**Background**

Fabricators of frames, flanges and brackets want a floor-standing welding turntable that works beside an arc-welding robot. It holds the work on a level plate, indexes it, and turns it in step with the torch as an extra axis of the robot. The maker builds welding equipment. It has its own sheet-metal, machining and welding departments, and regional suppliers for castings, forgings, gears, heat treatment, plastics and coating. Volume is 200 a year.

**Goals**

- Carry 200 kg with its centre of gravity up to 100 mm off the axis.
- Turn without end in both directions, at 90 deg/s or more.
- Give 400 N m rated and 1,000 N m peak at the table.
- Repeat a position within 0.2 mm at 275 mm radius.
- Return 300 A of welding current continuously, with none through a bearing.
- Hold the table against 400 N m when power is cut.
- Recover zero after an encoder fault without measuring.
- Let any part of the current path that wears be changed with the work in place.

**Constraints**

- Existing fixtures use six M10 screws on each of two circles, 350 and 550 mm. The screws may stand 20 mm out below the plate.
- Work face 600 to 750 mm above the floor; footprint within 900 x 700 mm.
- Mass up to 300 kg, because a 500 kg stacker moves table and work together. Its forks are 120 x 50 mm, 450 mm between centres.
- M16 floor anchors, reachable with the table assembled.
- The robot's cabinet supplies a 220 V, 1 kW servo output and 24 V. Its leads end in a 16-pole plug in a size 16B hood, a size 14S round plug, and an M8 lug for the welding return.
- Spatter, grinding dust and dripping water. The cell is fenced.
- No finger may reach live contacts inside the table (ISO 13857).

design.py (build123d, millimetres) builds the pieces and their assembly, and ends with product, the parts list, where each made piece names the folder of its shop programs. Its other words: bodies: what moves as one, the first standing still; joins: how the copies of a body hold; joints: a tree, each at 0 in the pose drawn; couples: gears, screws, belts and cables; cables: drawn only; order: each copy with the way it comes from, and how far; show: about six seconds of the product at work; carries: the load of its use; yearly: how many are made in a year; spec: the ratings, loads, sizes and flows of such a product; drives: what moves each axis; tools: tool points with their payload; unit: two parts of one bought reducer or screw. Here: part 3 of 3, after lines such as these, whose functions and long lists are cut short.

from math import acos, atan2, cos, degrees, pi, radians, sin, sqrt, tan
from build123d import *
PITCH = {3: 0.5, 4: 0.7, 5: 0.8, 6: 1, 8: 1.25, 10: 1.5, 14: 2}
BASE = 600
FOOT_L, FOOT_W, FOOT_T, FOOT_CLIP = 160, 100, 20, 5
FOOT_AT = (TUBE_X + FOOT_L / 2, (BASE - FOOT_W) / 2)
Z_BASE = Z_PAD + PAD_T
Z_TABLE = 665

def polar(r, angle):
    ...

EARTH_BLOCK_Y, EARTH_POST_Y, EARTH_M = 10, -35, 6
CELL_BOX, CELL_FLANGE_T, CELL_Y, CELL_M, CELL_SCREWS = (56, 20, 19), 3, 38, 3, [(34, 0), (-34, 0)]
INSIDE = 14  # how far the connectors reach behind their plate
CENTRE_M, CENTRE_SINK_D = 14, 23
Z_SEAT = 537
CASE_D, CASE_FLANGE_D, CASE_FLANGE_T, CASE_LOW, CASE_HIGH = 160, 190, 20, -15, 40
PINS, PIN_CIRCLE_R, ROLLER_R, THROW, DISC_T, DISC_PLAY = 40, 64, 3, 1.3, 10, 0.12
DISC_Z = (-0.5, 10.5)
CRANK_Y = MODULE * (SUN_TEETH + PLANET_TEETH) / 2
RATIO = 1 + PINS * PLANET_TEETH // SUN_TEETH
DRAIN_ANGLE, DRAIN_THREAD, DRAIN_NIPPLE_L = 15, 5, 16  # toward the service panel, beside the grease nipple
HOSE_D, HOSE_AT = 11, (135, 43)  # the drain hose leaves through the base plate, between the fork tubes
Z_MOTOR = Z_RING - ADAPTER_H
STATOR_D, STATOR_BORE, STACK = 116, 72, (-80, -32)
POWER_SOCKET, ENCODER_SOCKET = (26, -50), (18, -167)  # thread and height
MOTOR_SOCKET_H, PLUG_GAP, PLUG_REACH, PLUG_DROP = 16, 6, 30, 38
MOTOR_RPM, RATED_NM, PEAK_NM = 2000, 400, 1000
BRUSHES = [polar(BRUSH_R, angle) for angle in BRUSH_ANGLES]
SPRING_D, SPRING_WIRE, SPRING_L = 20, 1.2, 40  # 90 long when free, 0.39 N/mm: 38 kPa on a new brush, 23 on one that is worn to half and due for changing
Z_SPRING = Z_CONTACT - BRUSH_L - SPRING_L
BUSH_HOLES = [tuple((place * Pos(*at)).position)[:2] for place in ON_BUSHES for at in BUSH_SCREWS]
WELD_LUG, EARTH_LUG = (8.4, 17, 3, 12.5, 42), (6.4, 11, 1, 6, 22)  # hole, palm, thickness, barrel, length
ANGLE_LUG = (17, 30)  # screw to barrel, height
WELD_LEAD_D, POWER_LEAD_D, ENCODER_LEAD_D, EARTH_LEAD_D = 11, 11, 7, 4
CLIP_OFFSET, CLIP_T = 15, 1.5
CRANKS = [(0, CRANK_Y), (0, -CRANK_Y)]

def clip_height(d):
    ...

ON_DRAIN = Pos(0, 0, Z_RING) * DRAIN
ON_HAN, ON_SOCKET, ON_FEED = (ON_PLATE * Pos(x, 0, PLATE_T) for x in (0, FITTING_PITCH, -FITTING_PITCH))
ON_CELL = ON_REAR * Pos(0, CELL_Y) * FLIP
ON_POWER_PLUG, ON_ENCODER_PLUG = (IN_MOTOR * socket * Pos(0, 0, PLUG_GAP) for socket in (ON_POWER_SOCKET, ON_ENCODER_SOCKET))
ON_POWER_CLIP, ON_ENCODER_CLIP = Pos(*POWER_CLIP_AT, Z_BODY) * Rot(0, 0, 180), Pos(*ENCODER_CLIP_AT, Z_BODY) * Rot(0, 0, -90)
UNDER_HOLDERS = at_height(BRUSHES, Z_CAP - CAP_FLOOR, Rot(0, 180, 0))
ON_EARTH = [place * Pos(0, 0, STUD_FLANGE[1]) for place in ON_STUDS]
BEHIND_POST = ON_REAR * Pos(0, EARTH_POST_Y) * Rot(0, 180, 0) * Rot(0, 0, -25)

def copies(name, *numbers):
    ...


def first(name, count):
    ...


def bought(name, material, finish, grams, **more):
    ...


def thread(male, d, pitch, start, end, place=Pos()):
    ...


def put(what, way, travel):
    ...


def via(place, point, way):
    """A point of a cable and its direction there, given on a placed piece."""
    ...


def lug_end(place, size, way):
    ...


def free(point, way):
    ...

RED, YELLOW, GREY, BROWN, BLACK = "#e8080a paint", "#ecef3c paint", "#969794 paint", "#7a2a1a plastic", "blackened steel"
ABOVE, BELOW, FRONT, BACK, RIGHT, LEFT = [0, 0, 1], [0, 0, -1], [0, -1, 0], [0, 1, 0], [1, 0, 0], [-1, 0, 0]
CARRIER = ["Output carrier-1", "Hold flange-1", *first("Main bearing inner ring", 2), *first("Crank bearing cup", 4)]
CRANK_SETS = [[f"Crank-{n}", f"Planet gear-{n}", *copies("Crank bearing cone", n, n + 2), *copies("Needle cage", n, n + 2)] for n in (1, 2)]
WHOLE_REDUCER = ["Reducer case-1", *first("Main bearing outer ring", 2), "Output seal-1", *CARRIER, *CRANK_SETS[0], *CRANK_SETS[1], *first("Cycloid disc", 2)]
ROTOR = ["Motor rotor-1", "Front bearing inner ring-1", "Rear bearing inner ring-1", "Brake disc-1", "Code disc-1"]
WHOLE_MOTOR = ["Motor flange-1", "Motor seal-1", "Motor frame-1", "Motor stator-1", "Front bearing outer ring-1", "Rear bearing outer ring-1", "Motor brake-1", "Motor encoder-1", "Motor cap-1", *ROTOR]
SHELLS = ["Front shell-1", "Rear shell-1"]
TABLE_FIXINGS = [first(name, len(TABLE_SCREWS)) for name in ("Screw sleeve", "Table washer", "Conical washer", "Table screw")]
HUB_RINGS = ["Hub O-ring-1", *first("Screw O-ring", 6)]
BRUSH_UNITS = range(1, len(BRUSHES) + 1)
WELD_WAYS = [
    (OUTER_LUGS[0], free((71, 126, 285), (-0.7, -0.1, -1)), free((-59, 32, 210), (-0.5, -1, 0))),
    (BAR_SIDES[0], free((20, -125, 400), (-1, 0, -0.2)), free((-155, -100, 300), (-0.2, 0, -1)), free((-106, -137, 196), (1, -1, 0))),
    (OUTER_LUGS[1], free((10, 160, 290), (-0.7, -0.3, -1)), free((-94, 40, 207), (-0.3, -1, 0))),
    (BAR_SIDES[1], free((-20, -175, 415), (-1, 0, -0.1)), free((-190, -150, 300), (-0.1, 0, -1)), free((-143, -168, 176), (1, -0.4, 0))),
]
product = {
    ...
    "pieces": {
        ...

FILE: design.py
        "Earth block": bought("earth terminal block, green, M6 stud", "brass", "#38b030 plastic", 30, threads=[thread(True, EARTH_M, PITCH[EARTH_M], (0, 0, 0), (0, 0, -INSIDE))]),
        "Earth post": bought("earth binding post, yellow, M6 stud", "brass", "#d8d838 plastic", 35, threads=[thread(True, EARTH_M, PITCH[EARTH_M], (0, 0, 0), (0, 0, -INSIDE))]),
        "Cell box": bought("encoder backup battery box, 3.6 V primary cell, with diode and resistor", "ABS V0", "black plastic", 35),

        "Power plug": bought("keyed angle plug M26, 6 poles, 23 A", "aluminium", "#4b5238 paint", 90, threads=[thread(False, POWER_SOCKET[0], 1, (0, 0, 0), (0, 0, MOTOR_SOCKET_H - PLUG_GAP))]),
        "Encoder plug": bought("keyed angle plug M18, 9 poles, 3 A", "aluminium", "#4b5238 paint", 45, threads=[thread(False, ENCODER_SOCKET[0], 1, (0, 0, 0), (0, 0, MOTOR_SOCKET_H - PLUG_GAP))]),
        "Power clip": bought("P-clip 11 mm", "PA6", "black plastic", 2),
        "Encoder clip": bought("P-clip 7 mm", "PA6", "black plastic", 2),
        "Base dowel": {"bought": "ISO2338 10x20"},
        "Seat dowel": {"bought": "ISO2338 6x20"},
        "Hub dowel": {"bought": "ISO2338 8x40"},
        "Centre pin": {"bought": "ISO2338 20x30"},
        "Faceplate dowel": {"bought": "ISO2338 10x16"},
        # Ring, case, adapter, motor, pinion, centre, table, faceplate and contact screws and the brush holders are set with medium thread locker; grease plug, nipples and hub dowel with sealant.
        "Base screw": {"bought": "ISO4762 M10x20", "finish": BLACK},
        "Ring screw": {"bought": "ISO4762 M8x25", "finish": BLACK},
        "Case screw": {"bought": "ISO4762 M8x35", "finish": BLACK},
        "Adapter screw": {"bought": "ISO4762 M8x25", "finish": BLACK},
        "Motor screw": {"bought": "ISO4762 M8x25", "finish": BLACK},
        "Pinion screw": {"bought": "ISO4762 M6x90", "finish": BLACK},
        "Centre screw": {"bought": "ISO4762 M14x35", "finish": BLACK},  # class 12.9, at the reducer's 205 N m
        "Table screw": {"bought": "ISO4762 M8x35", "finish": BLACK},  # at 25 N m; the conical washers follow the laminate as it settles
        "Faceplate screw": bought("low-head socket cap screw DIN 7984 M14 x 35, class 010.9", "steel", BLACK, 55,  # at 130 N m: 55 kN each, and 1500 N m by friction
                                  threads=[thread(True, CENTRE_M, PITCH[CENTRE_M], (0, 0, 0), (0, 0, -35))]),
        "Table washer": bought("heavy washer DIN 7349 8.4", "steel", "zinc steel", 9),
        "Conical washer": bought("conical lock washer DIN 6796 8", "spring steel", "zinc steel", 3),  # drawn pressed flat
        "Bush screw": {"bought": "ISO7380 M5x12"},
        "Guard screw": {"bought": "ISO4762 M4x20"},
        "Contact screw": {"bought": "ISO10642 M6x12"},
        "Lug washer": bought("conical lock washer DIN 6796 8", "spring steel", "zinc steel", 3),  # drawn pressed flat
        "Lug screw": {"bought": "ISO4762 M8x16"},
        "Bar screw": {"bought": "ISO4762 M8x30"},
        "Bar nut": {"bought": "ISO4032 M8"},
        "Lock washer": bought("toothed lock washer DIN 6798 A 6.4", "spring steel", "zinc steel", 0.4),
        "Earth nut": {"bought": "ISO4032 M6"},
        "Housing screw": {"bought": "ISO7380 M4x12"},
        "Housing nut": {"bought": "ISO4032 M4"},
        "Socket screw": {"bought": "ISO7380 M3x6"},
        "Cell screw": {"bought": "ISO7380 M3x6"},
        "Insulator screw": {"bought": "ISO7380 M5x16"},
        "Insulator nut": {"bought": "ISO4032 M5"},
        "Plate screw": {"bought": "ISO7380 M5x10"},
        "Rear screw": {"bought": "ISO7380 M5x10"},
        "Clip screw": {"bought": "ISO7380 M5x10"},
        "Panel screw": {"bought": "ISO7380 M5x8"},
    },
    "bodies": {
        "frame": ["Base plate-1"],
        "table": [*CARRIER, "Hub-1", *HUB_RINGS, "Hub dowel-1", *first("Centre screw", 6), "Grease plug-1", *first("Drive pin", 3), "Insulating disc-1",
                  "Table flange-1", *[copy for kind in TABLE_FIXINGS for copy in kind], "Centre pin-1", "Faceplate dowel-1", "Grease stopper-1",
                  "Faceplate-1", *first("Faceplate screw", 6), "Contact ring-1", *first("Contact screw", 12)],
        "rotor": [*ROTOR, "Key-1", "Input pinion-1", "Seal washer-1", "Pinion screw-1"],
        "rear crank": CRANK_SETS[0],
        "front crank": CRANK_SETS[1],
        "lower disc": ["Cycloid disc-1"],
        "upper disc": ["Cycloid disc-2"],
    },
    # The earth studs are stud-welded. All other welds are MAG: fillets of 4 mm on the frame and 5 mm on the housing;
    # the butt seams of the shells are ground flush. The beads aren't drawn
    "joins": [
        *[[cross, fork, "weld"] for cross in first("Cross tube", 2) for fork in first("Fork tube", 2)],
        *[[f"{piece}-{n}", f"Fork tube-{fork}", "weld"] for piece in ("Foot", "Pad") for n, fork in ((1, 1), (2, 2), (3, 2), (4, 1))],
        *[[rib, "Top plate-1", "weld"] for rib in first("Rib", 4)],
        *[[f"Rib-{n}", SHELLS[half], "weld"] for n, half in ((1, 0), (1, 1), (2, 1), (3, 0), (3, 1), (4, 0))],
        *[[half, plate, "weld"] for half in SHELLS for plate in ("Top plate-1", "Base plate-1")],
        [*SHELLS, "weld"],
        *[[stud, "Base plate-1", "weld"] for stud in first("Earth stud", 3)], ["Earth stud-4", "Connector plate-1", "weld"],
        ["Base dowel-1", "Pad-1", "press"], ["Base dowel-2", "Pad-3", "press"],
        ["Seat dowel-1", "Seat ring-1", "press"], ["Seat dowel-2", "Seat ring-1", "press"], ["Seat dowel-3", "Top plate-1", "press"],
        *[[pin, other, "press"] for pin in first("Drive pin", 3) for other in ("Table flange-1", "Hub-1")],
        *[[piece, "Table flange-1", "press"] for piece in ("Centre pin-1", "Faceplate dowel-1", "Grease stopper-1")],
        ["Input seal-1", "Motor adapter-1", "press"],  # the rubber case is sold 0.3 over its bore and is drawn as fitted
    ],
    "joints": [
        {"name": "table", "type": "hinge", "on": "frame", "moves": "table", "at": [0, 0, Z_SEAT + CASE_FLANGE_T / 2], "axis": ABOVE},  # endless
        {"name": "rotor", "type": "hinge", "on": "frame", "moves": "rotor", "at": [0, 0, Z_MOTOR + STACK[1]], "axis": ABOVE},
        {"name": "rear crank", "type": "hinge", "on": "table", "moves": "rear crank", "at": [*CRANKS[0], Z_SEAT + DISC_Z[1]], "axis": ABOVE},
        {"name": "front crank", "type": "hinge", "on": "table", "moves": "front crank", "at": [*CRANKS[1], Z_SEAT + DISC_Z[1]], "axis": ABOVE},
        # Each disc rides on both cranks; it is hinged on one
        {"name": "lower disc", "type": "hinge", "on": "rear crank", "moves": "lower disc", "at": [THROW, CRANK_Y, Z_SEAT + DISC_Z[0] + DISC_T / 2], "axis": ABOVE},
        {"name": "upper disc", "type": "hinge", "on": "rear crank", "moves": "upper disc", "at": [-THROW, CRANK_Y, Z_SEAT + DISC_Z[1] + DISC_T / 2], "axis": ABOVE},
    ],
    # The rotor drives: its pinion turns the planets, their cranks swing the discs, and the discs roll on the case's pins and take the carrier round.
    # Each is listed as following the table, cranks and discs by way of the carrier
    "couples": [
        {"follows": "rotor", "drive": "table", "ratio": RATIO, "between": ["Input pinion-1", "Planet gear-1"]},
        *[{"follows": crank, "drive": "table", "ratio": -PINS, "between": [f"Planet gear-{n}", "Output carrier-1"], "unit": True} for n, crank in ((1, "rear crank"), (2, "front crank"))],
        *[{"follows": disc, "drive": "table", "ratio": PINS, "between": [f"Cycloid disc-{n}", "Output carrier-1"], "unit": True} for n, disc in ((1, "lower disc"), (2, "upper disc"))],
    ],
    # The motor gives 4.8 and 14.3 N m, which is 460 and 1380 N m through the reducer at 80%; the amplifier holds it to the reducer's rating and trips on overload.
    "drives": [{"joint": "table", "by": ["Motor stator-1", "Motor rotor-1"], "rated": RATED_NM, "peak": PEAK_NM, "speed": MOTOR_RPM * 6 // RATIO, "brake": True}],
    "tools": [{"on": "Faceplate-1", "at": [0, 0, Z_TABLE], "payload_kg": 200}],
    "carries": [{"on": ["Faceplate-1"], "newtons": 2000}],
    # Rails, all from the robot's cabinet, whose two-channel stop circuit takes the torque and the brake's supply away:
    #   motor, 3 x 220 V, 5.6 A rated and 12 A at the set peak: servo amplifier - power connector - 4 x 1.5 mm2 of the power lead - power plug
    #   brake, 24 V 0.8 A: amplifier's brake output - power connector - 2 x 0.75 mm2 of the power lead - power plug
    #   encoder, 5 V 0.15 A and a serial pair: amplifier's encoder input - round socket - shielded encoder lead - encoder plug
    #   encoder backup, 3.6 V 0.05 mA: cell box - two-core cell lead - encoder plug
    #   protective earth, 4 mm2: the power connector's PE, the rear terminals and the connector plate's stud - a stud each on the base plate
    #   welding return, 300 A: faceplate - contact ring - four brushes and their pigtails - caps - four leads of 35 mm2, each cut to 650 mm - return bar - welding source
    "cables": [
        {"d": POWER_LEAD_D, "finish": "orange rubber", "through": [
            via(ON_HAN, (0, 10, -INSIDE), BELOW), free((-22, -155, 272), (-0.55, 0.4, -1)), free((-46, -121, 209), (0.03, 0.38, -1)), via(ON_POWER_CLIP, (12, CLIP_OFFSET, clip_height(POWER_LEAD_D)), LEFT),
            via(ON_POWER_CLIP, (-12, CLIP_OFFSET, clip_height(POWER_LEAD_D)), LEFT), free((110, -80, 255), (0.2, 0.4, 1)), via(ON_POWER_PLUG, (0, -PLUG_DROP, PLUG_REACH), BACK)]},
        {"d": ENCODER_LEAD_D, "finish": "green rubber", "through": [
            via(ON_SOCKET, (0, 0, -INSIDE), BELOW), free((140, -165, 250), (0.7, 0.3, -1)), free((160, -105, 180), (-0.3, 1, -0.6)), via(ON_ENCODER_CLIP, (10, CLIP_OFFSET, clip_height(ENCODER_LEAD_D)), LEFT),
            via(ON_ENCODER_CLIP, (-10, CLIP_OFFSET, clip_height(ENCODER_LEAD_D)), LEFT), free((98, 30, 193), (-0.2, 0, 1)), via(ON_ENCODER_PLUG, (-2, -PLUG_DROP, PLUG_REACH), BACK)]},
        {"d": 3, "finish": "black rubber", "through": [
            via(ON_CELL, (-20, 0, CELL_BOX[2]), ABOVE), free((70, 110, 330), (0.1, -0.5, -1)), free((80, 45, 235), FRONT), via(ON_ENCODER_PLUG, (4, -PLUG_DROP, PLUG_REACH), BACK)]},
        {"d": EARTH_LEAD_D, "finish": "#9cc020 rubber", "through": [
            via(ON_HAN, (10, -28, -INSIDE), BELOW), free((10, -185, 220), (-0.2, 0, -1)), free((-45, -165, 160), (-1, 0.5, -0.2)), lug_end(ON_EARTH[0], EARTH_LUG, -1)]},
        {"d": EARTH_LEAD_D, "finish": "#9cc020 rubber", "through": [
            lug_end(BEHIND_POST, EARTH_LUG, 1), free((38, 210, 372), (0.5, -0.8, -0.4)), free((65, 185, 320), (0.1, -0.2, -1)), free((25, 190, 200), (-0.4, -0.3, -1)), lug_end(ON_EARTH[1], EARTH_LUG, -1)]},
        {"d": EARTH_LEAD_D, "finish": "#9cc020 rubber", "through": [
            lug_end(ON_EARTH[3], EARTH_LUG, 1), free((32, -190, 205), (-0.3, 0.6, -1)), free((-20, -145, 160), (-1, 0.7, -0.3)), lug_end(ON_EARTH[2], EARTH_LUG, -1)]},
        *[{"d": WELD_LEAD_D, "finish": "black rubber", "through": [via(holder, (ANGLE_LUG[0], 0, ANGLE_LUG[1]), ABOVE), *way, lug_end(end, WELD_LUG, -1)]}
          for holder, (end, *way) in zip(UNDER_HOLDERS, WELD_WAYS)],
        *[{"d": 6, "finish": "copper", "through": [free((x, y, Z_SPRING), ABOVE), free((x, y, Z_SPRING + SPRING_L), ABOVE)]} for x, y in BRUSHES],
        # The drain hose, from the well round the reducer to below the base plate
        {"d": HOSE_D, "finish": "#b8b8b0 rubber", "through": [
            via(ON_DRAIN, (0, 0, DRAIN_NIPPLE_L), ABOVE), free((162, 43, 505), BELOW), free((*HOSE_AT, 200), BELOW), free((*HOSE_AT, Z_BASE - 10), BELOW)]},
    ],
    # Drive and brush units are built on the bench, and go into the housing from above. The faceplate goes on last, and comes off by its six screws with the reducer shut.
    # The hub is lowered alone, over two guide studs in the carrier's threads, onto its pilot; its dowel follows. Grease is pumped in before the hub's plug is fitted.
    # The welding leads go in with the brush units and come out of the front window, where they are screwed to the bar before the plate goes on.
    # Lugs and plugs are on their leads before they go in; they are put as loose pieces
    "order": [
        {"group": "fork frame", "steps": [
            {"put": first("Foot", 4)}, put(first("Fork tube", 2), ABOVE, 120), put(first("Cross tube", 2), ABOVE, 120), put(first("Pad", 4), ABOVE, 30), put(first("Base dowel", 2), ABOVE, 30)]},
        {"group": "housing", "steps": [
            {"put": ["Top plate-1"]}, put(first("Rib", 4), BELOW, 130), put("Front shell-1", [1, -1, 0], 400), put("Rear shell-1", [-1, 1, 0], 400),
            put("Base plate-1", BELOW, 30), put(first("Earth stud", 3), ABOVE, 500)]},
        {"group": "reducer", "steps": [{"put": WHOLE_REDUCER}, put("Seat O-ring-1", BELOW, 20)]},
        {"group": "adapter", "steps": [{"put": ["Motor adapter-1"]}, put("Input seal-1", ABOVE, 30), put("Seat O-ring-2", ABOVE, 20), put("Grease nipple-1", RIGHT, 40)]},
        {"group": "motor", "steps": [
            {"put": WHOLE_MOTOR}, put("Key-1", RIGHT, 20), put("Input pinion-1", ABOVE, 50), put("Seal washer-1", ABOVE, 10), put("Pinion screw-1", ABOVE, 100)]},
        {"group": "hub", "steps": [{"put": ["Hub-1"]}, put(HUB_RINGS, BELOW, 15), put(first("Drive pin", 3), ABOVE, 20)]},
        {"group": "table flange", "steps": [{"put": ["Table flange-1"]}, put(["Centre pin-1", "Faceplate dowel-1"], ABOVE, 30)]},
        {"group": "drive", "steps": [
            {"put": ["Seat ring-1"]}, put("Seat dowel-1", ABOVE, 120), put("Seat dowel-2", BELOW, 20), put("@reducer", ABOVE, 120), put(first("Case screw", 16), ABOVE, 120),
            put("@adapter", BELOW, 30), put(first("Adapter screw", 8), BELOW, 70), put("@motor", BELOW, 150), put(first("Motor screw", 4), BELOW, 210),
            put("@hub", ABOVE, 60), put("Hub dowel-1", ABOVE, 70), put(first("Centre screw", 6), ABOVE, 80), put("Grease plug-1", ABOVE, 40),
            put("Insulating disc-1", ABOVE, 30), put("@table flange", ABOVE, 30), *[put(kind, ABOVE, 60) for kind in TABLE_FIXINGS], put("Grease stopper-1", ABOVE, 20)]},
        {"group": "table", "steps": [{"put": ["Faceplate-1"]}, put("Contact ring-1", BELOW, 20), put(first("Contact screw", 12), BELOW, 20)]},
        *[{"group": f"brush unit {n}", "steps": [
            {"put": [f"Holder bush-{n}"]}, put(f"Brush holder-{n}", BELOW, 60), put([f"Brush-{n}", f"Brush spring-{n}", f"Brush disc-{n}"], BELOW, 90), put(f"Brush cap-{n}", BELOW, 20),
            put(f"Angle lug-{n}", BELOW, 20), put(f"Lug washer-{n}", BELOW, 40), put(f"Lug screw-{n}", BELOW, 50)]} for n in BRUSH_UNITS],
        {"group": "connector plate", "steps": [
            {"put": ["Connector plate-1"]}, put("Earth stud-4", BACK, 20), put("Connector gasket-1", BACK, 20), put(["Return insulator-1", "Return bar-1"], FRONT, 60), put(first("Insulator screw", 2), FRONT, 20), put(first("Insulator nut", 2), BACK, 20),
            put(["Power housing-1", "Power insert-1"], FRONT, 30), put(first("Housing screw", 4), FRONT, 40), put(first("Housing nut", 4), BACK, 20),
            put("Encoder socket-1", FRONT, 30), put(first("Socket screw", 4), FRONT, 20),
            *[put(copy, BACK, 20) for copy in ("Earth lug-4", "Lock washer-6", "Earth nut-6")],
            *[put(copy, RIGHT, 35) for copy in ("Welding lug-1", "Welding lug-3", "Lug washer-5", "Bar screw-1")],
            *[put(copy, LEFT, 35) for copy in ("Welding lug-2", "Welding lug-4", "Lug washer-6", "Bar nut-1")]]},
        {"group": "rear plate", "steps": [
            {"put": ["Rear plate-1"]}, put("Rear gasket-1", FRONT, 20), put(["Earth block-1", "Earth post-1"], BACK, 25), put("Earth lug-5", FRONT, 20), put(first("Lock washer", 2), FRONT, 20), put(first("Earth nut", 2), FRONT, 20),
            put("Cell box-1", FRONT, 20), put(first("Cell screw", 2), FRONT, 25)]},
        {"put": ["@fork frame"]}, put("@housing", ABOVE, 40), put(first("Base screw", 4), ABOVE, 40), put("Seat dowel-3", ABOVE, 20),
        *[put(f"@brush unit {n}", ABOVE, 140) for n in BRUSH_UNITS], put(first("Bush screw", len(BUSH_HOLES)), ABOVE, 40),
        put("@connector plate", FRONT, 90), put(first("Plate screw", 6), FRONT, 20), put("@rear plate", BACK, 40), put(first("Rear screw", 4), BACK, 20),
        *[put(kind, ABOVE, 500) for kind in (["Power clip-1", "Encoder clip-1"], first("Clip screw", 2), first("Earth lug", 3), copies("Lock washer", 3, 4, 5), copies("Earth nut", 3, 4, 5))],
        put("@drive", ABOVE, 380), put(first("Ring screw", 12), ABOVE, 50), put(["Power plug-1", "Encoder plug-1"], RIGHT, 220),
        put("Drain nipple-1", [*polar(1, DRAIN_ANGLE), 0], 130), put(first("Guard arc", 4), ABOVE, 50), put(first("Guard screw", 8), ABOVE, 50),
        put("@table", ABOVE, 50), put(first("Faceplate screw", 6), ABOVE, 60),
        put("Service panel-1", RIGHT, 30), put(first("Panel screw", 8), RIGHT, 20),
    ],
    "show": [{"move": {"table": -90}, "seconds": 1.5}, {"move": {"table": 0}, "seconds": 1.5}, {"move": {"table": 360}, "seconds": 4, "steady": True}],
    "spec": {
        "size": [2 * FOOT_AT[0] + FOOT_L, BASE, Z_TABLE],
        "grams": 248000,
        "volts": 220, "watts": 1000,
        "loads": [{"on": "Faceplate-1", "newtons": 2000, "way": BELOW, "at": [100, 0, Z_TABLE]}, {"joint": "table", "newton_metres": RATED_NM}],
    },
}
